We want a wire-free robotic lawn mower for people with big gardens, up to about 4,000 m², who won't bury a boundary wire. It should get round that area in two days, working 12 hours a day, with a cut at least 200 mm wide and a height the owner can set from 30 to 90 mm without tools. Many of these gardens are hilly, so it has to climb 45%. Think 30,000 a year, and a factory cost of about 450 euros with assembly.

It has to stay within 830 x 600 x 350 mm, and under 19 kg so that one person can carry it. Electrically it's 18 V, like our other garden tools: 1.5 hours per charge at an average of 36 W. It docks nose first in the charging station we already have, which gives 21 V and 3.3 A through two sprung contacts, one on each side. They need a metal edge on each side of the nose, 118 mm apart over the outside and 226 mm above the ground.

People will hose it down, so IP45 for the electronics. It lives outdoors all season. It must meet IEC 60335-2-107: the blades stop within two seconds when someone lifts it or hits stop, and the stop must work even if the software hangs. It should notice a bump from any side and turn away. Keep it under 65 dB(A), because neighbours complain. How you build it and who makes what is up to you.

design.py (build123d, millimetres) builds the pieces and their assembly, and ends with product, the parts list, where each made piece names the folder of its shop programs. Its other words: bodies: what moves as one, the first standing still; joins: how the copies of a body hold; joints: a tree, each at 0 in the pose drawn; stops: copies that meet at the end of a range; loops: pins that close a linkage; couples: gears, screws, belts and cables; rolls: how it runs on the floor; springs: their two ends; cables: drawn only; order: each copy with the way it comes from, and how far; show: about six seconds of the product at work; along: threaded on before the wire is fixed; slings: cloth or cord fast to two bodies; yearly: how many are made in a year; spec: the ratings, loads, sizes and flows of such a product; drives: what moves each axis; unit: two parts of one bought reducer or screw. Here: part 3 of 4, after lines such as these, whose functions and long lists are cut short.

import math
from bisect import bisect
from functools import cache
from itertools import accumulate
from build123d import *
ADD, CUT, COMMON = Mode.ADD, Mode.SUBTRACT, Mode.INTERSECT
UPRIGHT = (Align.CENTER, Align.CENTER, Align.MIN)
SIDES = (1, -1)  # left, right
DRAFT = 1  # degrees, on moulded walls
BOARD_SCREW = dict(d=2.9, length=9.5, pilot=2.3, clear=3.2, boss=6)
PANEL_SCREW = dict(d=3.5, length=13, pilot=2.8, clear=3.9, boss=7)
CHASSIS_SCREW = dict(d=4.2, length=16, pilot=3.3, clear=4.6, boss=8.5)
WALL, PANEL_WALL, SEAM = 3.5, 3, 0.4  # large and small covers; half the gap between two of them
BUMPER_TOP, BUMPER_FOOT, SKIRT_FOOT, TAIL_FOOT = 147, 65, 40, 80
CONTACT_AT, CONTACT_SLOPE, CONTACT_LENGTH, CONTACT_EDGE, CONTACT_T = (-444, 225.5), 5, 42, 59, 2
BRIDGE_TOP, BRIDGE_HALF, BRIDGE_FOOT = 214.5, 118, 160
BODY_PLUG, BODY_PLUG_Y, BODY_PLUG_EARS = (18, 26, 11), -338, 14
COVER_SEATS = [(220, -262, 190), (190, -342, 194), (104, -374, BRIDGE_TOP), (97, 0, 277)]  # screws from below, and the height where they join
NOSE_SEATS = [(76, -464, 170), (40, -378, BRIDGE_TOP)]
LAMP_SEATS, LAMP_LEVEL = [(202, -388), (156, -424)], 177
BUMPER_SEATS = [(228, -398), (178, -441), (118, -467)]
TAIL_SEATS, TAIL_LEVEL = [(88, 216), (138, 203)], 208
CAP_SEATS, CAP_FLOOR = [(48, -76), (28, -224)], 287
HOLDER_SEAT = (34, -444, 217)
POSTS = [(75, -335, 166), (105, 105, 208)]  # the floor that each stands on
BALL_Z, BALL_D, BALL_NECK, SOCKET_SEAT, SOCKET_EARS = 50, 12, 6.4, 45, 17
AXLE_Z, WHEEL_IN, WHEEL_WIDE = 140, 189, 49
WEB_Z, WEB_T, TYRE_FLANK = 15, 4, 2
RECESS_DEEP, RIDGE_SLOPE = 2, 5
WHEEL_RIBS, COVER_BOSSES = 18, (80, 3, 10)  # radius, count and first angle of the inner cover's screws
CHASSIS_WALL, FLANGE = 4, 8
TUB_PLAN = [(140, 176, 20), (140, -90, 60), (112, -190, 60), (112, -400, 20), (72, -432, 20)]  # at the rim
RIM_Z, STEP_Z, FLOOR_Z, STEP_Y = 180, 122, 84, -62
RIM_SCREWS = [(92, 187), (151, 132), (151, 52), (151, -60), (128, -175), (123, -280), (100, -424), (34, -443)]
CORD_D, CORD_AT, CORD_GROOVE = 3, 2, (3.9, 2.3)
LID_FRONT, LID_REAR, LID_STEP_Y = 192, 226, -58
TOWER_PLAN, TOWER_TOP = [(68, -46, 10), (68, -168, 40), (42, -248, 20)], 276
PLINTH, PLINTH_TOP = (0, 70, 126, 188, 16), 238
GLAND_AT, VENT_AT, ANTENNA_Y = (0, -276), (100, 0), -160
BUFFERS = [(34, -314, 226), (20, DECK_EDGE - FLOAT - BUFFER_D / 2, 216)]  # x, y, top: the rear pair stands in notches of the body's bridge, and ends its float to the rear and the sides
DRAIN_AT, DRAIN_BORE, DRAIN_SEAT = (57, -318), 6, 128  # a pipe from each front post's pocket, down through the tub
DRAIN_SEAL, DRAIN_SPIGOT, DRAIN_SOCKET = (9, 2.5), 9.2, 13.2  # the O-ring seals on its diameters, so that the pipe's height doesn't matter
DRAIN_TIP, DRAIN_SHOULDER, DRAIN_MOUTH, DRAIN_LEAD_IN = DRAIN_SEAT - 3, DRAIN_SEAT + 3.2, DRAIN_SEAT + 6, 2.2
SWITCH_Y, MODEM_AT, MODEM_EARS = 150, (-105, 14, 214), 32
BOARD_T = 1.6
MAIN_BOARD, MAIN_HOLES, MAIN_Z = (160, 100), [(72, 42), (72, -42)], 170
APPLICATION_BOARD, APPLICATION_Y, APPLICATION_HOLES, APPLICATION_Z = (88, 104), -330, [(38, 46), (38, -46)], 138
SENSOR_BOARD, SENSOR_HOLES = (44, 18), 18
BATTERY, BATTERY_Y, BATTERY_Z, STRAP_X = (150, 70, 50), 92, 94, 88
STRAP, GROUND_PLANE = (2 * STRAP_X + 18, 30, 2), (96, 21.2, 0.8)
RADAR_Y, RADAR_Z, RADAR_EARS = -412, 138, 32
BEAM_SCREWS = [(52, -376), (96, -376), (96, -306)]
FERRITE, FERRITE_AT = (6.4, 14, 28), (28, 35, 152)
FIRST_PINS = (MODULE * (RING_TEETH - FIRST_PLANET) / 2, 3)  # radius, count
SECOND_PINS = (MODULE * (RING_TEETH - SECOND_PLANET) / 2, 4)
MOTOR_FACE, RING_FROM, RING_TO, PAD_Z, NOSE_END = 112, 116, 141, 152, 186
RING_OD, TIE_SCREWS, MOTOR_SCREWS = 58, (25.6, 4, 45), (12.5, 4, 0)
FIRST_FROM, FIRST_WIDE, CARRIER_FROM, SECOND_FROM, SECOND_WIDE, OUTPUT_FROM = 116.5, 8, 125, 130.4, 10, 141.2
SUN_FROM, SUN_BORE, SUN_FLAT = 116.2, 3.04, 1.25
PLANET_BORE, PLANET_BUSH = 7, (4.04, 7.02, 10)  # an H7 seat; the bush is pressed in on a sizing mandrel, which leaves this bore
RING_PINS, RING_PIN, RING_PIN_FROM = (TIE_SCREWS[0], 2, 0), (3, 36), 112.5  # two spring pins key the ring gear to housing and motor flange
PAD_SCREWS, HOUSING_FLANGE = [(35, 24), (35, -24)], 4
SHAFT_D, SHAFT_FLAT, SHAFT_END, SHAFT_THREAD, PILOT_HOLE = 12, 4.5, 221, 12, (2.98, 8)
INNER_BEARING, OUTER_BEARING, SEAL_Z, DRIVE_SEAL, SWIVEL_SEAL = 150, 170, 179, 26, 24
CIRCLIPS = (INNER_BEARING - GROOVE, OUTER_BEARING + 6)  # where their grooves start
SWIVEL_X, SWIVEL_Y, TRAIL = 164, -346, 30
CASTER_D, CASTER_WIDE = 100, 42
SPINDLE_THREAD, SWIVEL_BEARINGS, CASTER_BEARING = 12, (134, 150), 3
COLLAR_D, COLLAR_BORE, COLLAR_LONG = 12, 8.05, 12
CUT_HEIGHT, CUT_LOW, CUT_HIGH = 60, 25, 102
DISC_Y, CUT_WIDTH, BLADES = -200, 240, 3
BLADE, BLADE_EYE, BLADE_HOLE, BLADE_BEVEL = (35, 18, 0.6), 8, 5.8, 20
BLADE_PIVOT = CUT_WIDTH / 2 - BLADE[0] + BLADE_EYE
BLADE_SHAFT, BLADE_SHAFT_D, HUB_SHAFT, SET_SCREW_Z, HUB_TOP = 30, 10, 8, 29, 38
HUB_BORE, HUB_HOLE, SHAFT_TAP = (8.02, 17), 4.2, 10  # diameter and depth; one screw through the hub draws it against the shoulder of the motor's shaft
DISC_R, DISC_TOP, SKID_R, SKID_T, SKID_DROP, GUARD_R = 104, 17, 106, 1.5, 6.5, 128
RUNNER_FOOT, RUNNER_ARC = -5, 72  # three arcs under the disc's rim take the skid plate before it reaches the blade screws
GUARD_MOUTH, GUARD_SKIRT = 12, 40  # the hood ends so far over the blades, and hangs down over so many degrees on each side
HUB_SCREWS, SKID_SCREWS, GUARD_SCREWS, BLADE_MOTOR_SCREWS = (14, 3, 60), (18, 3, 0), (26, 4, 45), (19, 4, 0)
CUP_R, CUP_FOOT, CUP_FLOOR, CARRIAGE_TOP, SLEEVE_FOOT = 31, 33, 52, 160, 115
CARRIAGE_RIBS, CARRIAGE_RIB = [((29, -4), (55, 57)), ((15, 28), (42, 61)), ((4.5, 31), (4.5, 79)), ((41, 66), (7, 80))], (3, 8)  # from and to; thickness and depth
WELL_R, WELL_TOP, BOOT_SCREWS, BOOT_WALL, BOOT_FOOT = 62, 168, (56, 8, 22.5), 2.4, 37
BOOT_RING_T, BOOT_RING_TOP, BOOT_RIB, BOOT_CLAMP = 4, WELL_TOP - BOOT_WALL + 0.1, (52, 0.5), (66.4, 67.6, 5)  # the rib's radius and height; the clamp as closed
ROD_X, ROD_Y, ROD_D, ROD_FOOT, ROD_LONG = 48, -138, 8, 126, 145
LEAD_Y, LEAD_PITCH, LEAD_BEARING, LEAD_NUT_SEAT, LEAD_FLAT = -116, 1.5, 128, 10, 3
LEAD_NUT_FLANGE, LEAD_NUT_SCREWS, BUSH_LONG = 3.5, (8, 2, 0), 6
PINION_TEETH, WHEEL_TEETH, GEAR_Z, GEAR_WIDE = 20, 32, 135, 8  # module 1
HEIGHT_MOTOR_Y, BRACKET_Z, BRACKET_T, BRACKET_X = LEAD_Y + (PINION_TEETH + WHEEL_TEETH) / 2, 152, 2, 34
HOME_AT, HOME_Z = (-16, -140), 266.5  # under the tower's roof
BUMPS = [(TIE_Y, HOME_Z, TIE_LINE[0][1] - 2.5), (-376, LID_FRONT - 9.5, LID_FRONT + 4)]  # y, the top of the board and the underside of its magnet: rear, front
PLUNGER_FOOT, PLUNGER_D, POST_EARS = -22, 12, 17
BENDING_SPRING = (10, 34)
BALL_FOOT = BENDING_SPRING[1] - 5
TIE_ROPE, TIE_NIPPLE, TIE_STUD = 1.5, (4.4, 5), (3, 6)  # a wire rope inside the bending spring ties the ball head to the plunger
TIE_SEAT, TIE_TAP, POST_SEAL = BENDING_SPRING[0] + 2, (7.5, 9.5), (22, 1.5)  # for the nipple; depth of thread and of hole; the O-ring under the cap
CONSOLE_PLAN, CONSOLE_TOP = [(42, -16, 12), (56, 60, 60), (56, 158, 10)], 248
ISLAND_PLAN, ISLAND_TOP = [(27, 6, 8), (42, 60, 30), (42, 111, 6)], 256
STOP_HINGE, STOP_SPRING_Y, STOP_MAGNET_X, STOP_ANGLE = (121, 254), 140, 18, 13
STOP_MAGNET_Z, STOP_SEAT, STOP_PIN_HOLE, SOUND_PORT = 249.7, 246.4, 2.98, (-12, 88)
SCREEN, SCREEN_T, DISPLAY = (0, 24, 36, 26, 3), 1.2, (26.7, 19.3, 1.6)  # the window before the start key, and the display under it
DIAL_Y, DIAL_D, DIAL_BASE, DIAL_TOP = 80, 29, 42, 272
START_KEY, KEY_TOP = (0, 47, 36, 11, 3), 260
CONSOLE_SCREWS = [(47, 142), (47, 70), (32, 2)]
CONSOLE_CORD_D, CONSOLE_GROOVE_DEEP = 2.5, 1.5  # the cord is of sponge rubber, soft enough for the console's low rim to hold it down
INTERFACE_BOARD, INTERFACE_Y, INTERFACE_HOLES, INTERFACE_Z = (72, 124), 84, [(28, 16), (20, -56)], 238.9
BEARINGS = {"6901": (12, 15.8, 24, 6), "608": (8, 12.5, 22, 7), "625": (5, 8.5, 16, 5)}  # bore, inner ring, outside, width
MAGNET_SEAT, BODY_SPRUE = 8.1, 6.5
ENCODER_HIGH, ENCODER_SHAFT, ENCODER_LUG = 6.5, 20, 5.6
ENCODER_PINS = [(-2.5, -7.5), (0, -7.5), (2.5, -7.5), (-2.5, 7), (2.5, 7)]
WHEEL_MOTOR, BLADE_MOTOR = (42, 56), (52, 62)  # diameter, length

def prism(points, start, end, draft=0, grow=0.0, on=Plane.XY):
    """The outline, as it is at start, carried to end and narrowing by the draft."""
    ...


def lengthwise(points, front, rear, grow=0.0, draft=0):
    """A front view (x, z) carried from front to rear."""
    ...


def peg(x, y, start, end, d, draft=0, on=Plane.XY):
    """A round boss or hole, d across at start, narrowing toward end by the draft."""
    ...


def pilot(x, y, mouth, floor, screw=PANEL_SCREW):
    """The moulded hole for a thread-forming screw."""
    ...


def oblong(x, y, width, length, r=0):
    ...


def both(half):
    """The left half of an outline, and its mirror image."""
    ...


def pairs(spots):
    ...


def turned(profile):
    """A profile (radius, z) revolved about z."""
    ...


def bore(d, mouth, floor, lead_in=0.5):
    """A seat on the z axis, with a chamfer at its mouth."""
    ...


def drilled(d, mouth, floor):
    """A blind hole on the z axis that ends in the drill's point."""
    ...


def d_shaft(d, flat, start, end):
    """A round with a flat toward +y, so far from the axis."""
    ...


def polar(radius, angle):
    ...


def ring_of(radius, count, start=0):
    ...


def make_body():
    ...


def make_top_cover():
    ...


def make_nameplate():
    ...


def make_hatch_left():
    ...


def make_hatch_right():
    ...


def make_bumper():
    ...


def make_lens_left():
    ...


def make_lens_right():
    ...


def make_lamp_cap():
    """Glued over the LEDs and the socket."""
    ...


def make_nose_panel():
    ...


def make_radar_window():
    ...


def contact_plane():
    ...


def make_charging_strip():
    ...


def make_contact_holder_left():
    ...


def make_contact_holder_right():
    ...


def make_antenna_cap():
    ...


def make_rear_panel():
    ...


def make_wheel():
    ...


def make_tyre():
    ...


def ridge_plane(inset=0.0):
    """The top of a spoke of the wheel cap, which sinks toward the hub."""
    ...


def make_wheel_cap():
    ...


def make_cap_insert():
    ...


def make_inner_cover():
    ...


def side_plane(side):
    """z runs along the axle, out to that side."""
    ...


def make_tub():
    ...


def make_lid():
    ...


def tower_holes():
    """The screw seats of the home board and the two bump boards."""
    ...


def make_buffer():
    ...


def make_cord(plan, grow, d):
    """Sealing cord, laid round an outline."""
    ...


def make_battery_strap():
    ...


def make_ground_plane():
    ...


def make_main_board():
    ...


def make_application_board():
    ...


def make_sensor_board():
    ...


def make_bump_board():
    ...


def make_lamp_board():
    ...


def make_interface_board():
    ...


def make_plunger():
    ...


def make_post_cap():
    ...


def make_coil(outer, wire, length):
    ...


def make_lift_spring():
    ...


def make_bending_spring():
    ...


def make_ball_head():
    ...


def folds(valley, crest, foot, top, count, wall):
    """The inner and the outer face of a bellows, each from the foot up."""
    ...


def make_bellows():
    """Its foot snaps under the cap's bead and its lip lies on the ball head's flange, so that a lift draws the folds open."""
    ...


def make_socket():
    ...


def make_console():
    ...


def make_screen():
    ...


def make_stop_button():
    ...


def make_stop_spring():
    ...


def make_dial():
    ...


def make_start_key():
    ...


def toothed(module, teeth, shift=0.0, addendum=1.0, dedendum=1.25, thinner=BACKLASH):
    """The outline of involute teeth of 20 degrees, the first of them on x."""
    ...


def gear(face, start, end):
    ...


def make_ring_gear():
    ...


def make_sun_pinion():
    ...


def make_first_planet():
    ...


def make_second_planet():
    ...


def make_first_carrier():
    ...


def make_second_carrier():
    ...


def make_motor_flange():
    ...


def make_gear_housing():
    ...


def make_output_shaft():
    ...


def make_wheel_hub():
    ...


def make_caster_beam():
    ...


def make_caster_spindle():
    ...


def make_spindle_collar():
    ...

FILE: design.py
@cache
def make_caster_half():
    r, side, seat = CASTER_D / 2, CASTER_WIDE / 2, CASTER_BEARING
    with BuildPart() as half:
        add(turned([(r, 0), (r - 1.5, side, 16), (15, side, 2), (14.5, seat + 7), (11.5, seat + 7), (11.01, seat + 5.4), (10.96, seat), (9.6, seat), (9.4, 0),
                    (14, 0), (14.2, seat + 4), (17.4, seat + 4), (18, side - 3), (r - 4.5, side - 3, 13), (r - 3.2, 0)]))
        rib = prism(oblong(30, 0, 40, 1.8), 0, side, -0.6) & turned([(13.5, 0), (r - 1.6, 0), (r - 3, side - 1.5, 14.5), (16.5, side - 1.5), (16, seat + 5.5), (13.5, seat + 5.5)])
        add([rib.rotate(Axis.Z, 60 * k) for k in range(6)])
        add([peg(x, y, 0, -1.8, 2, 4) for x, y in ring_of(11.8, 2, 45)])  # two pegs and two holes, so that the halves are alike
        add([peg(x, y, 0, 2, 2.15, 4) for x, y in ring_of(11.8, 2, 135)], mode=CUT)
    return half.part


# ---------------------------------------------------------------- cutting unit


def rib(start, end, root, tip, thick):
    way = Vector(end) - Vector(start)
    return Pos(start) * Rot(0, 0, math.degrees(math.atan2(way.Y, way.X))) * prism(oblong(way.length / 2, 0, way.length, thick), root, tip, DRAFT)


def sector(radius, angle, middle):
    """The outline of a wedge about z that reaches past a radius."""
    return [polar(radius / 2, middle + s * angle / 2) for s in SIDES] + [polar(radius * 1.5, middle - s * angle / 2) for s in SIDES]


@cache
def make_carriage():
    plate, rods, lead, nut = CARRIAGE_TOP - 4, pairs([(ROD_X, ROD_Y - DISC_Y)]), LEAD_Y - DISC_Y, CARRIAGE_TOP - LEAD_NUT_SEAT
    seats = [bore(11.92, mouth, mouth + way * (BUSH_LONG + 1), 0.3) for mouth, way in ((SLEEVE_FOOT, 1), (CARRIAGE_TOP, -1))]
    with BuildPart() as carriage:
        add(peg(0, 0, CUP_FOOT, CARRIAGE_TOP, 2 * CUP_R, -DRAFT))
        add(prism(both([(30, -12), (60, 56, 8), (55, 74, 8), (9, lead + 11, 8)]), CARRIAGE_TOP, plate, 2))
        add([peg(x, y, SLEEVE_FOOT, plate + 1, 17, -0.5) for x, y in rods] + [peg(0, lead, nut, plate + 1, 15, -DRAFT)])
        add([rib((s * a, b), (s * c, d), plate + 1, plate - CARRIAGE_RIB[1], CARRIAGE_RIB[0]) for (a, b), (c, d) in CARRIAGE_RIBS for s in SIDES])
        add(peg(0, lead, nut, nut - LEAD_NUT_FLANGE, 23.4, -DRAFT), mode=CUT)
        add([peg(x, lead + y, nut, plate + 1, BOARD_SCREW["boss"], -DRAFT) for x, y in ring_of(*LEAD_NUT_SCREWS)])
        add([peg(0, 0, CUP_FLOOR, CARRIAGE_TOP, 2 * CUP_R - 5.6, -DRAFT), peg(0, 0, CUP_FLOOR - 4, CUP_FOOT, 2 * CUP_R - 6, -DRAFT)], mode=CUT)
        add([peg(0, 0, CUP_FLOOR - 10, CUP_FLOOR - 3, 27.6, -DRAFT)] + [peg(x, y, CUP_FOOT, CUP_FLOOR - 3, PANEL_SCREW["boss"], -0.5) for x, y in ring_of(*GUARD_SCREWS)])
        add([peg(0, 0, CUP_FLOOR - 10, CUP_FLOOR - 3, 21.98, DRAFT), peg(0, 0, CUP_FLOOR - 3, CUP_FLOOR, 18.1)], mode=CUT)  # for the seal and the motor's pilot
        add([pilot(x, y, CUP_FOOT, CUP_FLOOR - 4) for x, y in ring_of(*GUARD_SCREWS)] + [peg(x, y, CUP_FLOOR - 4, CUP_FLOOR, 4.3) for x, y in ring_of(*BLADE_MOTOR_SCREWS)], mode=CUT)
        add([Pos(x, y) * hole for x, y in rods for hole in (*seats, peg(0, 0, CARRIAGE_TOP, SLEEVE_FOOT, 10.6, 0.5))], mode=CUT)
        add([pilot(x, lead + y, nut, CARRIAGE_TOP, BOARD_SCREW) for x, y in ring_of(*LEAD_NUT_SCREWS)], mode=CUT)
        add([peg(0, lead, nut, CARRIAGE_TOP, 10.5, 0.55), peg(HOME_AT[0], HOME_AT[1] - DISC_Y, CARRIAGE_TOP, CARRIAGE_TOP - 3, MAGNET_SEAT)], mode=CUT)
    return carriage.part


def make_guard():
    """A hood that is open to the grass in front and to the clippings behind."""
    roof, top, r = STEP_Z - CUT_HIGH - 1.5, CUP_FOOT, GUARD_R
    skirt = turned([(r, GUARD_MOUTH), (r - 0.3, -1), (r - 2.9, -1), (r - 3.2, GUARD_MOUTH)])
    with BuildPart() as guard:
        add(turned([(21, top), (CUP_R + 0.15, top), (CUP_R + 0.2, top + 2.2), (CUP_R + 1, top + 3), (CUP_R + 2.6, top + 3), (CUP_R + 2.7, top), (50, top, 4), (59, roof, 4), (r - 0.15, roof, 5),
                    (r, GUARD_MOUTH), (r - 3.2, GUARD_MOUTH), (r - 3.3, roof - 3, 2), (57.3, roof - 3, 7), (48.3, top - 3, 1), (21, top - 3)]))
        add([skirt & prism(sector(r, GUARD_SKIRT, middle), GUARD_MOUTH, -1, 10) for middle in (0, 180)])
        add([peg(x, y, top - 3, top, PANEL_SCREW["clear"]) for x, y in ring_of(*GUARD_SCREWS)], mode=CUT)
    return guard.part


def make_boot():
    top = WELL_TOP - CUT_HEIGHT
    inner, outer = folds(36, 46, BOOT_FOOT + 9, top - 5, 5, BOOT_WALL)
    with BuildPart() as boot:
        add(turned([(CUP_R + 0.6, BOOT_FOOT), (CUP_R - 0.2, BOOT_FOOT + 1), (CUP_R - 0.1, BOOT_FOOT + 7.5), *inner, (36, top), (WELL_R - 2, top), (WELL_R - 2, top - BOOT_WALL), (36 + BOOT_WALL, top - BOOT_WALL), *outer[::-1],
                    (CUP_R + 2.5, BOOT_FOOT + 6), (CUP_R + 2.5, BOOT_FOOT)]))
        add([peg(x, y, top - 3, top, PANEL_SCREW["clear"]) for x, y in ring_of(*BOOT_SCREWS)], mode=CUT)
    return boot.part


def make_boot_ring():
    with BuildPart() as ring:
        with BuildSketch():
            Circle(WELL_R - 1.5)
            Circle(50, mode=CUT)
            with PolarLocations(*BOOT_SCREWS):
                Circle(PANEL_SCREW["clear"] / 2, mode=CUT)
        extrude(amount=BOOT_RING_T)
    return ring.part


def hub_profile():
    """Radius and z along the disc's hub: journal, shoulder, pilot, flange and boss."""
    return [(3.7, 0.2), (3.99, 0.5), (3.99, 7), (5.7, 7), (5.7, DISC_TOP), (19, DISC_TOP), (19, DISC_TOP + 6), (10, DISC_TOP + 6), (10, HUB_TOP - 0.5), (9.5, HUB_TOP)]


def make_disc_hub():
    d, deep = HUB_BORE
    with BuildPart() as hub:
        add(turned([(0, 0.2), *hub_profile(), (0, HUB_TOP)]))
        add([drilled(d, HUB_TOP, HUB_TOP - deep), bore(d, HUB_TOP, HUB_TOP - 8, 0.3), peg(0, 0, 0, HUB_TOP, HUB_HOLE)], mode=CUT)
        add([peg(x, y, DISC_TOP, DISC_TOP + 6, 4) for x, y in ring_of(*HUB_SCREWS)], mode=CUT)
        add(peg(0, SET_SCREW_Z, 0, -11, 4, on=Plane.XZ), mode=CUT)
    return hub.part


@cache
def make_disc():
    pivots = ring_of(BLADE_PIVOT, BLADES)
    runner = turned([(DISC_R - 0.5, 1), (DISC_R - 0.7, RUNNER_FOOT), (DISC_R - 3.3, RUNNER_FOOT), (DISC_R - 3.5, 1)])
    with BuildPart() as disc:
        add(turned([(5.75, DISC_TOP), (26, DISC_TOP, 10), (78, 4.5, 20), (DISC_R - 3, 4.5), (DISC_R - 2.8, 8), (DISC_R - 0.2, 8), (DISC_R, 1), (77.5, 1, 24), (25.5, DISC_TOP - 3.5, 7), (5.75, DISC_TOP - 3.5)]))
        add([runner & prism(sector(DISC_R, RUNNER_ARC, (k + 0.5) * 360 / BLADES), 1, RUNNER_FOOT, 45) for k in range(BLADES)])
        add([peg(x, y, 11, 2, 11, -DRAFT) for x, y in pivots] + [prism(oblong(72, 0, 34, 2.4), 11, 4, -DRAFT).rotate(Axis.Z, a * 360 / BLADES) - peg(0, 0, 0, 20, 124) for a in range(BLADES)])
        add([peg(x, y, 1, 11, 5) for x, y in pivots] + [peg(x, y, DISC_TOP - 4, DISC_TOP, 4.3) for x, y in ring_of(*HUB_SCREWS)], mode=CUT)
    return disc.part


def make_blade():
    length, width, thick = BLADE
    with BuildPart() as blade:
        with BuildSketch():
            with Locations((length / 2 - BLADE_EYE, 0)):
                RectangleRounded(length, width, 0.5)
            Circle(BLADE_HOLE / 2, mode=CUT)
        extrude(amount=thick)
        add([prism([(s * width / 2, 0), (s * width / 2, thick), (s * (width / 2 - thick / math.tan(math.radians(BLADE_BEVEL))), thick)], -10, 30, on=Plane.YZ) for s in SIDES], mode=CUT)
    return blade.part


def blade_screw_profile():
    return [(0, 3), (4.6, 3), (5, 2.4), (5, 0), (2.75, 0), (2.75, -1.2), (1.78, -1.2), (1.78, -2), (2, -2), (2, -8.2), (0, -8.2)]


def make_blade_screw():
    with BuildPart() as screw:
        add(turned(blade_screw_profile()))
        add(prism(ring_of(3 / 3 ** 0.5, 6), 3, 1), mode=CUT)
    return screw.part


def make_skid_hub():
    with BuildPart() as hub:
        add([peg(0, 0, 0, 9, 28, DRAFT), peg(0, 0, 0, 2.5, 44, 2)] + [peg(x, y, 0, 10, BOARD_SCREW["boss"], 0.5) for x, y in ring_of(*SKID_SCREWS)])
        add([bore(21.96, 0, 7), peg(0, 0, 7, 9, 19.6)] + [pilot(x, y, 0, 10, BOARD_SCREW) for x, y in ring_of(*SKID_SCREWS)], mode=CUT)
    return hub.part


def skid_profile(drop=0.0):
    """The upper face of the skid plate, or its underside."""
    return [(r + shift * drop, z - drop, *(c + way * drop for c in corner)) for r, z, shift, way, *corner in ((0, 0, 0, 0), (24, 0, -0.1, -1, 8), (52, -SKID_DROP, -0.1, 1, 8), (SKID_R, -SKID_DROP, 0, 0))]


def make_skid_plate():
    with BuildPart() as plate:
        add(turned([*skid_profile(), *skid_profile(SKID_T)[::-1]]))
        add([peg(x, y, -10, 1, d) for x, y, d in skid_holes()], mode=CUT)
    return plate.part


def skid_holes():
    return [(0, 0, 18), *((x, y, BOARD_SCREW["clear"]) for x, y in ring_of(*SKID_SCREWS)), *((x, y, 14) for x, y in ring_of(BLADE_PIVOT, BLADES))]


def make_height_gear():
    with BuildPart() as wheel:
        add([gear(toothed(1, WHEEL_TEETH, thinner=0.12), 0, GEAR_WIDE), peg(0, 0, 0, -1.9, 12, 2) - peg(0, 0, 0, -2, 7.2, -2)])  # its hub reaches to the bearing
        add([peg(0, 0, face, face + way * 2.7, 24.5) - peg(0, 0, face, face + way * 2.7, 12.5) for face, way in ((0, 1), (GEAR_WIDE, -1))] + [d_shaft(6.92, LEAD_FLAT - 0.02, -2, GEAR_WIDE)], mode=CUT)
    return wheel.part


def make_height_pinion():
    with BuildPart() as pinion:
        add(gear(toothed(1, PINION_TEETH, thinner=0.12).rotate(Axis.Z, 180 / PINION_TEETH), 0, GEAR_WIDE))
        add([peg(0, 0, face, face + way * 2.7, 13.6) - peg(0, 0, face, face + way * 2.7, 10) for face, way in ((0, 1), (GEAR_WIDE, -1))] + [d_shaft(5.96, 2.48, 0, GEAR_WIDE)], mode=CUT)
    return pinion.part


def bracket_holes():
    return [(0, 0, 12.4), *((x, 7 + y, 3.4) for x, y in ring_of(15.5, 3, 90)), *((s * BRACKET_X, 7, CHASSIS_SCREW["clear"]) for s in SIDES)]


def bracket_outline():
    return oblong(0, 8, 2 * BRACKET_X + 16, 40, 4)


def make_motor_bracket():
    with BuildPart() as bracket:
        add(prism(bracket_outline(), 0, BRACKET_T))
        add([peg(x, y, 0, BRACKET_T, d) for x, y, d in bracket_holes()], mode=CUT)
    return bracket.part


# ---------------------------------------------------------------- bought parts


def make_tapping_screw(d, length):
    head, high = {2.9: (5.5, 2.4), 3.5: (6.6, 2.9), 4.2: (8, 3.5)}[d]
    with BuildPart() as screw:
        add(turned([(0, -length), (0.1 * d, -length), (d / 2, 0.8 * d - length), (d / 2, 0), (head / 2, 0), (head / 2, 0.58 * high), (0.33 * head, high), (0, high)]))
        add(prism(ring_of(0.25 * head, 6), high, high / 2), mode=CUT)
    return screw.part


def make_machine_screw(d, length, head):
    """head: the points of its outline, from the shank to the top."""
    with BuildPart() as screw:
        add(turned([(0, -length), (0.4 * d, -length), (d / 2, 0.1 * d - length), *head, (0, head[-1][1])]))
        add(prism(ring_of(0.36 * d, 6), head[-1][1], head[-1][1] - 0.4 * d), mode=CUT)
    return screw.part


def make_washer(bore_d, outer, thick):
    return make_coil(outer, (outer - bore_d) / 2, thick)


def make_lock_nut():
    with BuildPart() as nut:
        add([prism(ring_of(7.5, 6), 0, 6.8), peg(0, 0, 6.8, 9.2, 12.2, 20)])
        add(peg(0, 0, 0, 9.2, 8), mode=CUT)
    return nut.part


def make_panel_nut(d, across_flats):
    with BuildPart() as nut:
        add(prism(ring_of(across_flats / 3 ** 0.5, 6), 0, 3))
        add(peg(0, 0, 0, 3, d), mode=CUT)
    return nut.part


def make_dowel(d, length):
    with BuildPart() as dowel:
        Cylinder(d / 2, length, align=UPRIGHT)
        chamfer(dowel.edges().filter_by(GeomType.CIRCLE), 0.4)
    return dowel.part


def raceway(r, width):
    """The groove of the inner ring."""
    return [(r, width / 2 - 1.2), (r - 0.8, width / 2, 1), (r, width / 2 + 1.2)]


def make_inner_ring(size):
    bore_d, shoulder, _, width = BEARINGS[size]
    with BuildPart() as ring:
        add(turned([(bore_d / 2, 0), (shoulder / 2, 0), *raceway(shoulder / 2, width), (shoulder / 2, width), (bore_d / 2, width)]))
    return ring.part


def make_outer_ring(size):
    _, shoulder, outer, width = BEARINGS[size]
    shield, r = outer / 2 - 1.3, shoulder / 2 + 0.05
    with BuildPart() as ring:
        add(turned([(r, 0.3), (shield, 0.3), (shield, 0), (outer / 2, 0), (outer / 2, width), (shield, width), (shield, width - 0.3), (r, width - 0.3), *raceway(r, width)[::-1]]))
    return ring.part


def make_shaft_seal(d, outer):
    r, h, w = d / 2, (outer - d) / 2, 7
    ring = [(0.93, 0), (1, 0.1), (1, 0.9), (0.93, 1), (0.76, 1), (0.72, 0.95), (0.72, 0.28)]
    lip = [(0.3, 0.28), (0.25, 0.42), (0.3, 0.56), (0.4, 0.66), (0.36, 0.88), (0.3, 0.95), (0.23, 0.95), (0, 0.72), (0.205, 0.28), (0.22, 0)]
    with BuildPart() as seal:
        add(turned([*((r + a * h, b * w) for a, b in ring), *((r + a * w, b * w) for a, b in lip)]))
    return seal.part


def make_circlip():
    with BuildPart() as clip:
        with BuildSketch():
            with Locations((0, 0.36)):
                Circle(7.2)
            with Locations((0, -6.2)):
                Rectangle(10.1, 5.7)
            Circle(9.05, mode=COMMON)
            Circle(5.75, mode=CUT)
            Rectangle(3.3, 12, align=(Align.CENTER, Align.MAX), mode=CUT)
            with Locations((-3.35, -6.55), (3.35, -6.55)):
                Circle(0.85, mode=CUT)
        extrude(amount=1)
    return clip.part


def make_o_ring(bore_d, cord):
    with BuildPart() as ring:
        Torus((bore_d + cord) / 2, cord / 2)
    return ring.part


def make_bush(bore_d, outer, length):
    with BuildPart() as bush:
        add(make_washer(bore_d, outer, length))
        chamfer(bush.edges().filter_by(GeomType.CIRCLE), 0.4)
    return bush.part


def make_magnet():
    with BuildPart() as magnet:
        Cylinder(4, 3, align=UPRIGHT)
    return magnet.part


def make_gland():
    with BuildPart() as gland:
        add([turned([(0, -8), (6, -8), (6, 5.5), (8.4, 5.5), (8.4, 16), (6, 22), (0, 22)]), prism(ring_of(8.65, 6), 0, 3.5)])
        add(peg(0, 0, -8, 22, 6.5), mode=CUT)
    return gland.part


def make_vent():
    with BuildPart() as vent:
        add([peg(0, 0, -8, 0, 12), prism(ring_of(9.2, 6), 0, 4), peg(0, 0, 4, 7, 15, 20)])
        add(peg(0, 0, -8, 2, 7), mode=CUT)
    return vent.part


def make_stator(d, length, pilot, shaft, screws, thread):
    """A brushless motor's case with its winding, Hall sensors and bearings. Its face lies on z = 0."""
    r = d / 2
    with BuildPart() as stator:
        add(turned([(0, -length), (r - 1, -length), (r, 1 - length), (r, 10 - length), (r - 0.4, 10 - length), (r - 0.4, -10), (r, -10), (r, 0), (pilot / 2, 0), (pilot / 2, 2), (0, 2)]))
        add([peg(0, 0, 6 - length, 2, shaft + 0.06), peg(0, 0, 12 - length, -12, d * 0.5 + 1)] + [peg(x, y, 0, -8, thread) for x, y in ring_of(*screws)], mode=CUT)
    return stator.part


def make_rotor(d, length, shaft, out, flat, flat_long):
    """Its shaft has a flat toward +y, or toward -y if flat is negative."""
    with BuildPart() as rotor:
        add([peg(0, 0, 6.1 - length, out, shaft), peg(0, 0, 12.1 - length, -12.1, d * 0.5)])
        add(prism(oblong(0, flat + math.copysign(2, flat), shaft, 4), out - flat_long, out), mode=CUT)
    return rotor.part


def make_blade_rotor():
    """Its shaft ends in a shouldered seat with a flat and a tapped hole."""
    seat = CUP_FLOOR - HUB_TOP
    with BuildPart() as rotor:
        add(make_rotor(*BLADE_MOTOR, HUB_SHAFT, BLADE_SHAFT, -3.5, 14))
        add(peg(0, 0, 6.1 - BLADE_MOTOR[1], seat, BLADE_SHAFT_D))
        add(peg(0, 0, BLADE_SHAFT, BLADE_SHAFT - SHAFT_TAP, 4), mode=CUT)
    return rotor.part


def make_tie_end(d, length):
    with BuildPart() as end:
        Cylinder(d / 2, length, align=UPRIGHT)
    return end.part


def make_spring_pin(d, length):
    with BuildPart() as pin:
        add(make_dowel(d, length))
        add([peg(0, 0, 0, length, 0.6 * d), prism(oblong(0, d / 2, 0.4, d), 0, length)], mode=CUT)
    return pin.part


def make_boot_clamp():
    _, outside, wide = BOOT_CLAMP
    with BuildPart() as clamp:
        add([make_washer(*BOOT_CLAMP), prism(oblong(0, -outside / 2 - 1, 6, 2.6, 0.8), 0, wide)])
    return clamp.part


def make_display():
    with BuildPart() as display:
        Box(*DISPLAY, align=(Align.CENTER, Align.CENTER, Align.MAX))
    return display.part


def make_height_motor():
    """37 mm spur gear motor: its shaft stands 7 off the middle."""
    with BuildPart() as motor:
        add([peg(0, -7, 0, -22, 37), peg(0, -7, -22, -52.8, 34.5), peg(0, -7, -52.8, -55.3, 10), peg(0, 0, 0, 6, 12)])
        add([prism(oblong(s * 11, -7, 0.5, 3), -52.8, -58.8) for s in SIDES])
        add([peg(x, y - 7, 0, -4, 3) for x, y in ring_of(15.5, 6, 30)] + [peg(0, 0, -6, 6, 6.06)], mode=CUT)
    return motor.part


def make_height_motor_shaft():
    with BuildPart() as shaft:
        add([peg(0, 0, -5.9, 9, 6), d_shaft(6, 2.5, 9, 21)])
    return shaft.part


def make_encoder():
    with BuildPart() as body:
        add([prism(oblong(0, 0, 12, 13.2, 0.8), 0, -ENCODER_HIGH), peg(0, 0, 0, 7, 7)])
        add([prism(oblong(s * ENCODER_LUG, 0, 0.6, 2.1), -2, -9.5) for s in SIDES])
        add([shape for x, y in ENCODER_PINS for shape in (prism(oblong(x, y, 0.8, 0.4), -4.8, -10), prism(oblong(x, y * 0.85, 0.8, 2.4), -4.8, -5.2))])
        add(peg(0, 0, -3, 7, 5.1), mode=CUT)
    return body.part


def make_encoder_shaft():
    with BuildPart() as shaft:
        add([peg(0, 0, -2.4, 7.55, 5), peg(0, 0, 7.55, 10, 6), d_shaft(6, 1.5, 10, ENCODER_SHAFT)])
    return shaft.part


def make_battery():
    with BuildPart() as battery:
        Box(*BATTERY, align=UPRIGHT)
        fillet(battery.edges(), 5)
    return battery.part


def make_antenna():
    with BuildPart() as antenna:
        add(turned([(2, -9), (6, -9), (6, 0), (28, 0), (27, 20, 8), (0, 20), (0, 2), (2, 2)]))
    return antenna.part


def make_radar():
    with BuildPart() as radar:
        add([prism(oblong(0, -2, 50, 12, 2), 0, 32), prism(oblong(0, 0, 2 * RADAR_EARS + 10, 10, 3), 0, 2)])
        add([peg(s * RADAR_EARS, 0, 0, 2, PANEL_SCREW["clear"]) for s in SIDES], mode=CUT)
    return radar.part

def make_modem():
    with BuildPart() as modem:
        add([prism(oblong(0, 0, 32, 50, 2), 0, -10), prism(oblong(0, 0, 10, 2 * MODEM_EARS + 10, 3), 0, -2)])
        add([peg(0, s * MODEM_EARS, 0, -2, BOARD_SCREW["clear"]) for s in SIDES], mode=CUT)
    return modem.part


def make_main_switch():
    with BuildPart() as switch:
        add([turned([(0, -26), (9.5, -26), (9.5, 0), (11, 0), (11, 1), (10, 2), (0, 2)]), *(prism(oblong(s * 4, 0, 0.8, 4.8), -26, -34) for s in SIDES)])
        add([peg(0, 0, 2, -2, 14.2), peg(0, 0, -2, -6, 16.2)], mode=CUT)
    return switch.part


def make_switch_button():
    with BuildPart() as button:
        add([peg(0, 0, 2, -2, 14), peg(0, 0, -2, -4, 16)])
    return button.part


def make_membrane():
    with BuildPart() as membrane:
        Cylinder(4, 0.3, align=UPRIGHT)
    return membrane.part


def make_body_plug():
    width, length, high = BODY_PLUG
    with BuildPart() as plug:
        add([lengthwise(oblong(0, high / 2, width, high, 3), -length / 2, length / 2), prism(oblong(0, 0, 2 * BODY_PLUG_EARS + 8, 8, 3), 0, 2)])
        add([peg(s * BODY_PLUG_EARS, 0, 0, 2, BOARD_SCREW["clear"]) for s in SIDES], mode=CUT)
    return plug.part


def make_insert():
    with BuildPart() as insert:
        add(peg(0, 0, -8, 0, 5))
        add(peg(0, 0, -8, 0, 4), mode=CUT)
    return insert.part


def make_lead_screw():
    """Tr8, with a journal at each end and a seat with a flat for the gear."""
    foot, collar, top = LEAD_BEARING, GEAR_Z + GEAR_WIDE, CUT_HIGH + CARRIAGE_TOP - 0.3
    with BuildPart() as screw:
        add(turned([(0, foot - 0.5), (2.1, foot - 0.5), (2.5, foot), (2.5, foot + 5), (3.4, foot + 5), (3.48, foot + 5.1), (3.48, collar), (4, collar), (4, top - 0.8), (3.2, top),
                    (2.5, top), (2.5, top + 8), (2, top + 8.5), (0, top + 8.5)]))
        add(prism(oblong(0, LEAD_FLAT + 1, 8, 2), foot + 5, collar), mode=CUT)
    return screw.part


def make_lead_nut():
    with BuildPart() as nut:
        add([peg(0, 0, -LEAD_NUT_FLANGE - 1.5, LEAD_NUT_SEAT, 10.2), peg(0, 0, -LEAD_NUT_FLANGE, 0, 22)])
        add([peg(0, 0, -6, LEAD_NUT_SEAT, 8.06)] + [peg(x, y, -LEAD_NUT_FLANGE, 0, 3.5) for x, y in ring_of(LEAD_NUT_SCREWS[0], 4)], mode=CUT)
    return nut.part


# ---------------------------------------------------------------- places


def upward(x, y, z):
    """For what is put in from below."""
    return Pos(x, y, z) * Rot(180, 0, 0)


AXLES = [side_plane(s).location for s in SIDES]
WHEELS = [axle * Pos(0, 0, WHEEL_IN) for axle in AXLES]
SWIVELS = [Pos(s * SWIVEL_X, SWIVEL_Y) for s in SIDES]
CASTERS = [swivel * Pos(0, TRAIL, CASTER_D / 2) * Rot(0, 90, 0) for swivel in SWIVELS]
CUTTER = Pos(0, DISC_Y, CUT_HEIGHT)
BLADE_PLACES = [CUTTER * Rot(0, 0, k * 360 / BLADES) * Pos(BLADE_PIVOT, 0) for k in range(BLADES)]
POST_PLACES = [Pos(spot) for spot in pairs(POSTS)]
SENSORS = [place * upward(0, 0, PLUNGER_FOOT - 2.5) * Rot(0, 0, 180 * (k // 2)) for k, place in enumerate(POST_PLACES)]
HOME_SENSOR = Pos(*HOME_AT, HOME_Z - BOARD_T) * Rot(0, 0, 180)
BUMP_SENSORS = [Pos(0, y, z - BOARD_T) * Rot(0, 0, 180) for y, z, _ in BUMPS]
MAIN_SWITCH = upward(0, SWITCH_Y, FLOOR_Z)
LEAD_NUT = Pos(0, LEAD_Y, CUT_HEIGHT + CARRIAGE_TOP - LEAD_NUT_SEAT)
HEIGHT_MOTOR = upward(0, HEIGHT_MOTOR_Y, BRACKET_Z + BRACKET_T)
ENCODER = Pos(0, DIAL_Y, INTERFACE_Z + BOARD_T + ENCODER_HIGH)
LAMP_LINE = Vector(LAMP_SEATS[1]) - Vector(LAMP_SEATS[0])
LAMP_MIDDLE = Vector(*LAMP_SEATS[0], LAMP_LEVEL) + LAMP_LINE / 2
LAMPS = [Pos(s * LAMP_MIDDLE.X, LAMP_MIDDLE.Y, LAMP_LEVEL) * Rot(0, 0, s * math.degrees(math.atan2(LAMP_LINE.Y, LAMP_LINE.X))) for s in SIDES]
STRIPS = [contact_plane().offset(-CONTACT_T / 4).location, contact_plane().offset(CONTACT_T * 3 / 4).location * Rot(0, 180, 0)]


def planets(pins, z):
    radius, count = pins
    return [axle * Rot(0, 0, k * 360 / count) * Pos(radius, 0, z) for axle in AXLES for k in range(count)]


if __name__ == "__main__":
    board_screw, panel_screw, chassis_screw = (make_tapping_screw(kind["d"], kind["length"]) for kind in (BOARD_SCREW, PANEL_SCREW, CHASSIS_SCREW))
    long_screw, tie_screw = make_tapping_screw(2.9, 13), make_tapping_screw(2.9, 38)
    sunk_screw = make_machine_screw(3, 10, [(1.5, -1.86), (3.35, 0)])
    cap_screw_m3, cap_screw_m4 = make_machine_screw(3, 5, [(1.5, 0), (2.75, 0), (2.75, 3)]), make_machine_screw(4, 10, [(2, 0), (3.5, 0), (3.5, 4)])
    button_head = [(2, 0), (3.8, 0), (3.8, 0.4), (3, 1.6), (1.8, 2.2)]
    button_screw = make_machine_screw(4, 8, button_head)
    set_screw, hub_screw = make_machine_screw(4, 6, [(2, 0)]), make_machine_screw(4, 30, button_head)
    wheel, tyre, wheel_cap, cap_insert, inner_cover, wheel_hub = make_wheel(), make_tyre(), make_wheel_cap(), make_cap_insert(), make_inner_cover(), make_wheel_hub()
    gear_housing, ring_gear, motor_flange, output_shaft = make_gear_housing(), make_ring_gear(), make_motor_flange(), make_output_shaft()
    sun_pinion, first_planet, first_carrier, second_planet, second_carrier = make_sun_pinion(), make_first_planet(), make_first_carrier(), make_second_planet(), make_second_carrier()
    wheel_stator, wheel_rotor = make_stator(*WHEEL_MOTOR, 16, 3, MOTOR_SCREWS, 3), make_rotor(*WHEEL_MOTOR, 3, FIRST_FROM + FIRST_WIDE - MOTOR_FACE, SUN_FLAT, FIRST_FROM + FIRST_WIDE - SUN_FROM)
    hinge_pin, short_pin, long_pin, second_pin = make_dowel(3, 10), make_dowel(3, 12), make_dowel(3, 16), make_dowel(4, 16)
    drive_inner, drive_outer, caster_inner, caster_outer = make_inner_ring("6901"), make_outer_ring("6901"), make_inner_ring("608"), make_outer_ring("608")
    drive_seal, swivel_seal, o_ring, circlip = make_shaft_seal(SHAFT_D, DRIVE_SEAL), make_shaft_seal(COLLAR_D, SWIVEL_SEAL), make_o_ring(63, 2), make_circlip()
    lock_nut, wheel_washer, panel_nut, magnet, blade_insert = make_lock_nut(), make_washer(8.4, 24, 2), make_panel_nut(12, 15), make_magnet(), make_insert()
    bush, planet_bush, bush_ring = make_bush(ROD_D + 0.04, 12, BUSH_LONG), make_bush(*PLANET_BUSH), make_washer(9.4, 12, 0.6)
    swivel_spacer, axle_spacer = make_washer(8.2, 12, SWIVEL_BEARINGS[1] - SWIVEL_BEARINGS[0] - 7), make_washer(8.2, 12, 2 * CASTER_BEARING)
    bonded_seal = make_washer(4.5, 7, 1)
    caster_spindle, spindle_collar, caster_half = make_caster_spindle(), make_spindle_collar(), make_caster_half()
    blade, blade_screw, guide_rod = make_blade(), make_blade_screw(), make_dowel(ROD_D, ROD_LONG)
    plunger, post_cap, lift_spring, bending_spring = make_plunger(), make_post_cap(), make_lift_spring(), make_bending_spring()
    ball_head, bellows, socket = make_ball_head(), make_bellows(), make_socket()
    sensor_board, lamp_board, charging_strip, ferrite = make_sensor_board(), make_lamp_board(), make_charging_strip(), make_washer(*FERRITE)
    bump_board, lamp_cap, buffer, ring_pin = make_bump_board(), make_lamp_cap(), make_buffer(), make_spring_pin(*RING_PIN)
    post_o_ring, drain_o_ring, tie_nipple, tie_stud = make_o_ring(*POST_SEAL), make_o_ring(*DRAIN_SEAL), make_tie_end(*TIE_NIPPLE), make_tie_end(*TIE_STUD)
    assembly = Compound(children=[
        Pos() * make_tub(),  # Tub-1
        Pos() * make_lid(),  # Lid-1
        Pos(0, 0, RIM_Z - CORD_GROOVE[1] + CORD_D / 2) * make_cord(TUB_PLAN, CORD_AT, CORD_D),  # Chassis cord-1
        *[Pos(x, y, RIM_Z + CHASSIS_WALL) * chassis_screw for x, y in pairs(RIM_SCREWS)],  # Rim screw
        *[Pos(x, y, (DRAIN_SEAT + DRAIN_SHOULDER) / 2) * drain_o_ring for x, y in pairs([DRAIN_AT])],  # Drain O-ring
        *[Pos(spot) * buffer for spot in pairs(BUFFERS)],  # Buffer
        Pos(0, BATTERY_Y, BATTERY_Z) * make_battery(),  # Battery-1
        Pos(0, BATTERY_Y, BATTERY_Z + BATTERY[2]) * make_battery_strap(),  # Battery strap-1
        *[Pos(s * STRAP_X, BATTERY_Y, BATTERY_Z + BATTERY[2] + STRAP[2]) * chassis_screw for s in SIDES],  # Strap screw
        MAIN_SWITCH * make_main_switch(),  # Main switch-1
        MAIN_SWITCH * make_switch_button(),  # Switch button-1
        Pos(0, SWITCH_Y, FLOOR_Z + 0.4) * make_o_ring(19, 1),  # Switch O-ring-1
        Pos(0, SWITCH_Y, FLOOR_Z + CHASSIS_WALL) * make_panel_nut(19, 22),  # Switch nut-1
        Pos(0, 0, MAIN_Z) * make_main_board(),  # Main board-1
        *[Pos(x, y, MAIN_Z + BOARD_T) * board_screw for x, y in pairs(MAIN_HOLES)],  # Main board screw
        *[Pos(spot) * Rot(90, 0, 0) * Pos(0, 0, -FERRITE[2] / 2) * ferrite for spot in pairs([FERRITE_AT])],  # Ferrite
        Pos(0, APPLICATION_Y, APPLICATION_Z) * make_application_board(),  # Application board-1
        *[Pos(x, APPLICATION_Y + y, APPLICATION_Z + BOARD_T) * board_screw for x, y in pairs(APPLICATION_HOLES)],  # Application board screw
        Pos(0, RADAR_Y, RADAR_Z) * make_radar(),  # Radar-1
        *[Pos(s * RADAR_EARS, RADAR_Y, RADAR_Z + 2) * panel_screw for s in SIDES],  # Radar screw
        Pos(MODEM_AT) * make_modem(),  # Modem-1
        *[Pos(MODEM_AT) * upward(0, s * MODEM_EARS, -2) * board_screw for s in SIDES],  # Modem screw
        Pos(0, ANTENNA_Y, TOWER_TOP) * make_ground_plane(),  # Ground plane-1
        Pos(0, ANTENNA_Y, TOWER_TOP) * make_o_ring(16, 2),  # Antenna O-ring-1
        Pos(0, ANTENNA_Y, TOWER_TOP + GROUND_PLANE[2]) * make_antenna(),  # Antenna-1
        Pos(*GLAND_AT, LID_FRONT) * make_gland(),  # Gland-1
        Pos(*VENT_AT, LID_REAR) * make_vent(),  # Vent-1
        *[upward(x, y, z - CHASSIS_WALL) * panel_nut for x, y, z in ((0, ANTENNA_Y, TOWER_TOP), (*GLAND_AT, LID_FRONT), (*VENT_AT, LID_REAR))],  # Panel nut
        *[axle * gear_housing for axle in AXLES],  # Gear housing
        *[axle * Pos(0, 0, PAD_Z + 0.55) * o_ring for axle in AXLES],  # Drive O-ring
        *[axle * Pos(x, y, PAD_Z + HOUSING_FLANGE) * chassis_screw for axle in AXLES for x, y in pairs(PAD_SCREWS)],  # Drive screw
        *[axle * ring_gear for axle in AXLES],  # Ring gear
        *[axle * Pos(x, y, RING_PIN_FROM) * ring_pin for axle in AXLES for x, y in ring_of(*RING_PINS)],  # Ring pin
        *[axle * motor_flange for axle in AXLES],  # Motor flange
        *[axle * upward(x, y, MOTOR_FACE) * tie_screw for axle in AXLES for x, y in ring_of(*TIE_SCREWS)],  # Tie screw
        *[axle * Pos(0, 0, MOTOR_FACE) * wheel_stator for axle in AXLES],  # Wheel motor
        *[axle * Pos(0, 0, MOTOR_FACE) * wheel_rotor for axle in AXLES],  # Wheel rotor
        *[axle * Pos(x, y, RING_FROM + 0.3) * sunk_screw for axle in AXLES for x, y in ring_of(*MOTOR_SCREWS)],  # Wheel motor screw
        *[axle * sun_pinion for axle in AXLES],  # Sun pinion
        *[place * first_planet for place in planets(FIRST_PINS, FIRST_FROM)],  # First planet
        *[place * short_pin for place in planets(FIRST_PINS, SECOND_FROM - 12.3)],  # First pin
        *[axle * first_carrier for axle in AXLES],  # First carrier
        *[place * second_planet for place in planets(SECOND_PINS, SECOND_FROM)],  # Second planet
        *[place * planet_bush for place in planets(SECOND_PINS, SECOND_FROM)],  # Planet bush
        *[place * second_pin for place in planets(SECOND_PINS, OUTPUT_FROM - 10)],  # Second pin
        *[axle * second_carrier for axle in AXLES],  # Second carrier
        *[axle * Pos(0, 0, OUTPUT_FROM - 8) * long_pin for axle in AXLES],  # Pilot pin
        *[axle * output_shaft for axle in AXLES],  # Output shaft
        *[axle * Pos(0, 0, z) * drive_inner for axle in AXLES for z in (INNER_BEARING, OUTER_BEARING)],  # Drive bearing inner
        *[axle * Pos(0, 0, z) * drive_outer for axle in AXLES for z in (INNER_BEARING, OUTER_BEARING)],  # Drive bearing outer
        *[axle * Pos(0, 0, z + 0.05) * circlip for axle in AXLES for z in CIRCLIPS],  # Circlip
        *[axle * upward(0, 0, SEAL_Z + 7) * drive_seal for axle in AXLES],  # Drive seal
        *[place * wheel_hub for place in WHEELS],  # Wheel hub
        *[place * wheel for place in WHEELS],  # Wheel
        *[place * tyre for place in WHEELS],  # Tyre
        *[place * inner_cover for place in WHEELS],  # Inner cover
        *[place * upward(x, y, -0.5) * panel_screw for place in WHEELS for x, y in ring_of(*COVER_BOSSES)],  # Inner cover screw
        *[place * Pos(0, 0, WEB_Z + WEB_T) * wheel_washer for place in WHEELS],  # Wheel washer
        *[place * Pos(0, 0, WEB_Z + WEB_T + 2) * lock_nut for place in WHEELS],  # Wheel nut
        *[place * wheel_cap for place in WHEELS],  # Wheel cap
        *[place * Rot(0, 0, 60) * ridge_plane().offset(-RECESS_DEEP).location * cap_insert for place in WHEELS],  # Cap insert
        Pos() * make_caster_beam(),  # Caster beam-1
        *[upward(x, y, STEP_Z - 4) * chassis_screw for x, y in pairs(BEAM_SCREWS)],  # Beam screw
        *[swivel * caster_spindle for swivel in SWIVELS],  # Caster spindle
        *[swivel * Pos(0, 0, SWIVEL_BEARINGS[0] - COLLAR_LONG) * spindle_collar for swivel in SWIVELS],  # Swivel collar
        *[swivel * Pos(0, 0, SWIVEL_BEARINGS[0] - 9) * swivel_seal for swivel in SWIVELS],  # Swivel seal
        *[swivel * Pos(0, 0, z) * caster_inner for swivel in SWIVELS for z in SWIVEL_BEARINGS],  # Swivel bearing inner
        *[swivel * Pos(0, 0, z) * caster_outer for swivel in SWIVELS for z in SWIVEL_BEARINGS],  # Swivel bearing outer
        *[swivel * Pos(0, 0, SWIVEL_BEARINGS[0] + 7) * swivel_spacer for swivel in SWIVELS],  # Swivel spacer
        *[swivel * Pos(0, 0, SWIVEL_BEARINGS[1] + 7) * lock_nut for swivel in SWIVELS],  # Swivel nut
        *[caster * Rot(turn, 0, 0) * caster_half for caster in CASTERS for turn in (0, 180)],  # Caster half
        *[caster * Pos(0, 0, CASTER_BEARING + 7) * spindle_collar for caster in CASTERS],  # Axle collar
        *[caster * Rot(turn, 0, 0) * Pos(0, 0, CASTER_BEARING) * caster_inner for caster in CASTERS for turn in (0, 180)],  # Caster bearing inner
        *[caster * Rot(turn, 0, 0) * Pos(0, 0, CASTER_BEARING) * caster_outer for caster in CASTERS for turn in (0, 180)],  # Caster bearing outer
        *[caster * Pos(0, 0, -CASTER_BEARING) * axle_spacer for caster in CASTERS],  # Axle spacer
        *[caster * upward(0, 0, -CASTER_BEARING - 7) * lock_nut for caster in CASTERS],  # Axle nut
        *[Pos(s * ROD_X, ROD_Y, ROD_FOOT) * guide_rod for s in SIDES],  # Guide rod
        Pos(0, LEAD_Y) * make_lead_screw(),  # Lead screw-1
        Pos(0, LEAD_Y, LEAD_BEARING) * make_inner_ring("625"),  # Lead bearing inner-1
        Pos(0, LEAD_Y, LEAD_BEARING) * make_outer_ring("625"),  # Lead bearing outer-1
        Pos(0, LEAD_Y, GEAR_Z) * make_height_gear(),  # Height gear-1
        Pos(0, HEIGHT_MOTOR_Y, GEAR_Z) * Rot(0, 0, 180) * make_height_pinion(),  # Height pinion-1
        HEIGHT_MOTOR * make_height_motor(),  # Height motor-1
        HEIGHT_MOTOR * make_height_motor_shaft(),  # Height motor shaft-1
        Pos(0, HEIGHT_MOTOR_Y, BRACKET_Z) * make_motor_bracket(),  # Motor bracket-1
        *[upward(x, HEIGHT_MOTOR_Y + y, BRACKET_Z) * cap_screw_m3 for x, y, _ in bracket_holes()[1:4]],  # Height motor screw
        *[Pos(x, HEIGHT_MOTOR_Y + y, BRACKET_Z + BRACKET_T) * chassis_screw for x, y, _ in bracket_holes()[4:]],  # Bracket screw
        CUTTER * make_carriage(),  # Carriage-1
        *[Pos(s * ROD_X, ROD_Y, CUT_HEIGHT + z) * bush for z in (SLEEVE_FOOT + 1, CARRIAGE_TOP - 1 - BUSH_LONG) for s in SIDES],  # Bush
        *[Pos(s * ROD_X, ROD_Y, CUT_HEIGHT + z) * bush_ring for z in (SLEEVE_FOOT + 0.4, CARRIAGE_TOP - 1) for s in SIDES],  # Bush ring
        LEAD_NUT * make_lead_nut(),  # Lead nut-1
        *[LEAD_NUT * upward(x, y, -LEAD_NUT_FLANGE) * long_screw for x, y in ring_of(*LEAD_NUT_SCREWS)],  # Lead nut screw
        Pos(*HOME_AT, CUT_HEIGHT + CARRIAGE_TOP - 3) * magnet,  # Home magnet-1
        CUTTER * upward(0, 0, CUP_FLOOR) * make_stator(*BLADE_MOTOR, 18, BLADE_SHAFT_D, BLADE_MOTOR_SCREWS, 4),  # Blade motor-1
        CUTTER * upward(0, 0, CUP_FLOOR) * make_blade_rotor(),  # Blade rotor-1
        *[CUTTER * upward(x, y, CUP_FLOOR - 4) * bonded_seal for x, y in ring_of(*BLADE_MOTOR_SCREWS)],  # Bonded seal
        *[CUTTER * upward(x, y, CUP_FLOOR - 5) * cap_screw_m4 for x, y in ring_of(*BLADE_MOTOR_SCREWS)],  # Blade motor screw
        CUTTER * Pos(0, 0, CUP_FLOOR - 10) * make_shaft_seal(BLADE_SHAFT_D, 22),  # Blade seal-1
        CUTTER * make_boot(),  # Boot-1
        CUTTER * Pos(0, 0, BOOT_FOOT + 0.5) * make_boot_clamp(),  # Boot clamp-1
        Pos(0, DISC_Y, BOOT_RING_TOP - BOOT_RING_T) * make_boot_ring(),  # Boot ring-1
        *[upward(x, DISC_Y + y, BOOT_RING_TOP - BOOT_RING_T) * panel_screw for x, y in ring_of(*BOOT_SCREWS)],  # Boot screw
        CUTTER * make_guard(),  # Guard-1
        *[CUTTER * upward(x, y, CUP_FOOT - 3) * panel_screw for x, y in ring_of(*GUARD_SCREWS)],  # Guard screw
        CUTTER * make_disc_hub(),  # Disc hub-1
        CUTTER * Pos(0, 9.5, SET_SCREW_Z) * Rot(-90, 0, 0) * set_screw,  # Set screw-1
        CUTTER * make_disc(),  # Disc-1
        *[CUTTER * upward(x, y, DISC_TOP - 3.5) * button_screw for x, y in ring_of(*HUB_SCREWS)],  # Disc screw
        *[place * upward(0, 0, 1) * blade_insert for place in BLADE_PLACES],  # Blade insert
        *[place * blade for place in BLADE_PLACES],  # Blade
        *[place * upward(0, 0, -0.2) * blade_screw for place in BLADE_PLACES],  # Blade screw
        CUTTER * make_skid_hub(),  # Skid hub-1
        CUTTER * caster_inner,  # Skid bearing inner-1
        CUTTER * caster_outer,  # Skid bearing outer-1
        CUTTER * upward(0, 0, 0) * make_washer(4.3, 12, 1),  # Skid washer-1
        CUTTER * upward(0, 0, -1) * hub_screw,  # Skid bearing screw-1
        CUTTER * make_skid_plate(),  # Skid plate-1
        *[CUTTER * upward(x, y, -SKID_T) * board_screw for x, y in ring_of(*SKID_SCREWS)],  # Skid screw
        *[place * plunger for place in POST_PLACES],  # Plunger
        *[place * Pos(0, 0, PLUNGER_FOOT) * magnet for place in POST_PLACES],  # Post magnet
        *[place * Pos(0, 0, PLUNGER_FOOT + 3) * lift_spring for place in POST_PLACES],  # Lift spring
        *[place * post_cap for place in POST_PLACES],  # Post cap
        *[place * Pos(0, 0, -0.575) * post_o_ring for place in POST_PLACES],  # Post O-ring
        *[place * Pos(0, s * POST_EARS, 3) * panel_screw for place in POST_PLACES for s in SIDES],  # Post screw
        *[place * Pos(0, 0, BENDING_SPRING[0]) * bending_spring for place in POST_PLACES],  # Bending spring
        *[place * ball_head for place in POST_PLACES],  # Ball head
        *[place * upward(0, 0, TIE_SEAT) * tie_nipple for place in POST_PLACES],  # Tie nipple
        *[place * Pos(0, 0, BALL_FOOT) * tie_stud for place in POST_PLACES],  # Tie stud
        *[place * bellows for place in POST_PLACES],  # Bellows
        *[place * socket for place in POST_PLACES],  # Socket
        *[place * upward(0, s * SOCKET_EARS, SOCKET_SEAT - 3) * panel_screw for place in POST_PLACES for s in SIDES],  # Socket screw
        *[place * sensor_board for place in SENSORS],  # Sensor board
        *[place * upward(s * SENSOR_HOLES, 0, PLUNGER_FOOT - 2.5 - BOARD_T) * board_screw for place in POST_PLACES for s in SIDES],  # Sensor screw
        HOME_SENSOR * sensor_board,  # Home board-1
        *[place * bump_board for place in BUMP_SENSORS],  # Bump board
        *[upward(x, y, z - BOARD_T) * board_screw for x, y, z in tower_holes()],  # Tower screw
        Pos() * make_console(),  # Console-1
        Pos(0, 0, PLINTH_TOP - CONSOLE_GROOVE_DEEP / 2) * make_cord(CONSOLE_PLAN, -1.5, CONSOLE_CORD_D),  # Console cord-1
        *[upward(x, y, PLINTH_TOP - 6) * panel_screw for x, y in pairs(CONSOLE_SCREWS)],  # Console screw
        Pos(0, INTERFACE_Y, INTERFACE_Z) * make_interface_board(),  # Interface board-1
        *[upward(x, INTERFACE_Y + y, INTERFACE_Z) * board_screw for x, y in pairs(INTERFACE_HOLES)],  # Interface board screw
        ENCODER * make_encoder(),  # Encoder-1
        ENCODER * make_encoder_shaft(),  # Encoder shaft-1
        ENCODER * Pos(0, 0, 0.4) * make_o_ring(7, 1),  # Encoder O-ring-1
        upward(*SOUND_PORT, ISLAND_TOP - 2.5) * make_membrane(),  # Sound membrane-1
        Pos(0, DIAL_Y) * make_dial(),  # Dial-1
        Pos(*START_KEY[:2]) * make_start_key(),  # Start key-1
        Pos(*SCREEN[:2], ISLAND_TOP - SCREEN_T) * make_screen(),  # Screen-1
        Pos(*SCREEN[:2], ISLAND_TOP - SCREEN_T) * make_display(),  # Display-1
        Pos() * make_stop_button(),  # Stop button-1
        *[Pos(s * 30.8, *STOP_HINGE) * Rot(0, s * 90, 0) * hinge_pin for s in SIDES],  # Hinge pin
        Pos(0, STOP_SPRING_Y, STOP_SEAT) * make_stop_spring(),  # Stop spring-1
        *[Pos(s * STOP_MAGNET_X, STOP_SPRING_Y, STOP_MAGNET_Z + 0.1) * magnet for s in SIDES],  # Stop magnet
        Pos() * make_body(),  # Body-1
        *[Pos(0, y, z) * magnet for y, _, z in BUMPS],  # Bump magnet
        Pos(0, BODY_PLUG_Y, BRIDGE_TOP) * make_body_plug(),  # Body plug-1
        *[Pos(s * BODY_PLUG_EARS, BODY_PLUG_Y, BRIDGE_TOP + 2) * board_screw for s in SIDES],  # Plug screw
        Pos() * make_top_cover(),  # Top cover-1

        *[upward(x, y, z - WALL) * panel_screw for x, y, z in pairs(COVER_SEATS)],  # Cover screw
        Pos() * make_nameplate(),  # Nameplate-1
        Pos() * make_antenna_cap(),  # Antenna cap-1
        *[upward(x, y, CAP_FLOOR - WALL) * panel_screw for x, y in pairs(CAP_SEATS)],  # Cap screw
        Pos() * make_hatch_left(),  # Hatch left-1
        Pos() * make_hatch_right(),  # Hatch right-1
        Pos() * make_bumper(),  # Bumper-1
        *[upward(x, y, BUMPER_TOP - WALL) * panel_screw for x, y in pairs(BUMPER_SEATS)],  # Bumper screw
        Pos() * make_lens_left(),  # Lens left-1
        Pos() * make_lens_right(),  # Lens right-1
        *[lamp * lamp_board for lamp in LAMPS],  # Lamp board
        *[lamp * Pos(0, 0, BOARD_T) * lamp_cap for lamp in LAMPS],  # Lamp cap
        *[upward(x, y, LAMP_LEVEL - WALL) * long_screw for x, y in pairs(LAMP_SEATS)],  # Lamp screw
        Pos() * make_nose_panel(),  # Nose panel-1
        *[upward(x, y, z - WALL) * panel_screw for x, y, z in pairs(NOSE_SEATS)],  # Nose screw
        Pos() * make_radar_window(),  # Radar window-1
        Pos() * make_contact_holder_left(),  # Contact holder left-1
        Pos() * make_contact_holder_right(),  # Contact holder right-1
        *[upward(x, y, z - 2.5) * board_screw for x, y, z in pairs([HOLDER_SEAT])],  # Holder screw
        *[strip * charging_strip for strip in STRIPS],  # Charging strip
        Pos() * make_rear_panel(),  # Rear panel-1
        *[upward(x, y, TAIL_LEVEL - PANEL_WALL) * panel_screw for x, y in pairs(TAIL_SEATS)],  # Tail screw
    ])


# ---------------------------------------------------------------- product

UP, DOWN, LEFT, RIGHT, AHEAD, BEHIND = [0, 0, 1], [0, 0, -1], [1, 0, 0], [-1, 0, 0], [0, -1, 0], [0, 1, 0]
GREY, ANTHRACITE, BLACK = "#6b6c6e plastic", "#353638 plastic", "#202020 plastic"
HANDS = (("left", LEFT, RIGHT), ("right", RIGHT, LEFT))  # name, outward, inward


def made(name, material, finish, folder=None, **more):
    return {name: {"folder": folder or name.lower().replace(" ", "_"), "material": material, "finish": finish, **more}}


def bought(what, *names, **more):
    return {name: {"bought": what, **more} for name in names}


def bearing(size, name):
    return bought(f"ball bearing {size}-2RS", f"{name} bearing inner", f"{name} bearing outer", material="bearing steel 100Cr6", finish="steel")


def thread(male, d, pitch, start, end):
    return {"male": male, "d": d, "pitch": pitch, "from": list(start), "to": list(end)}
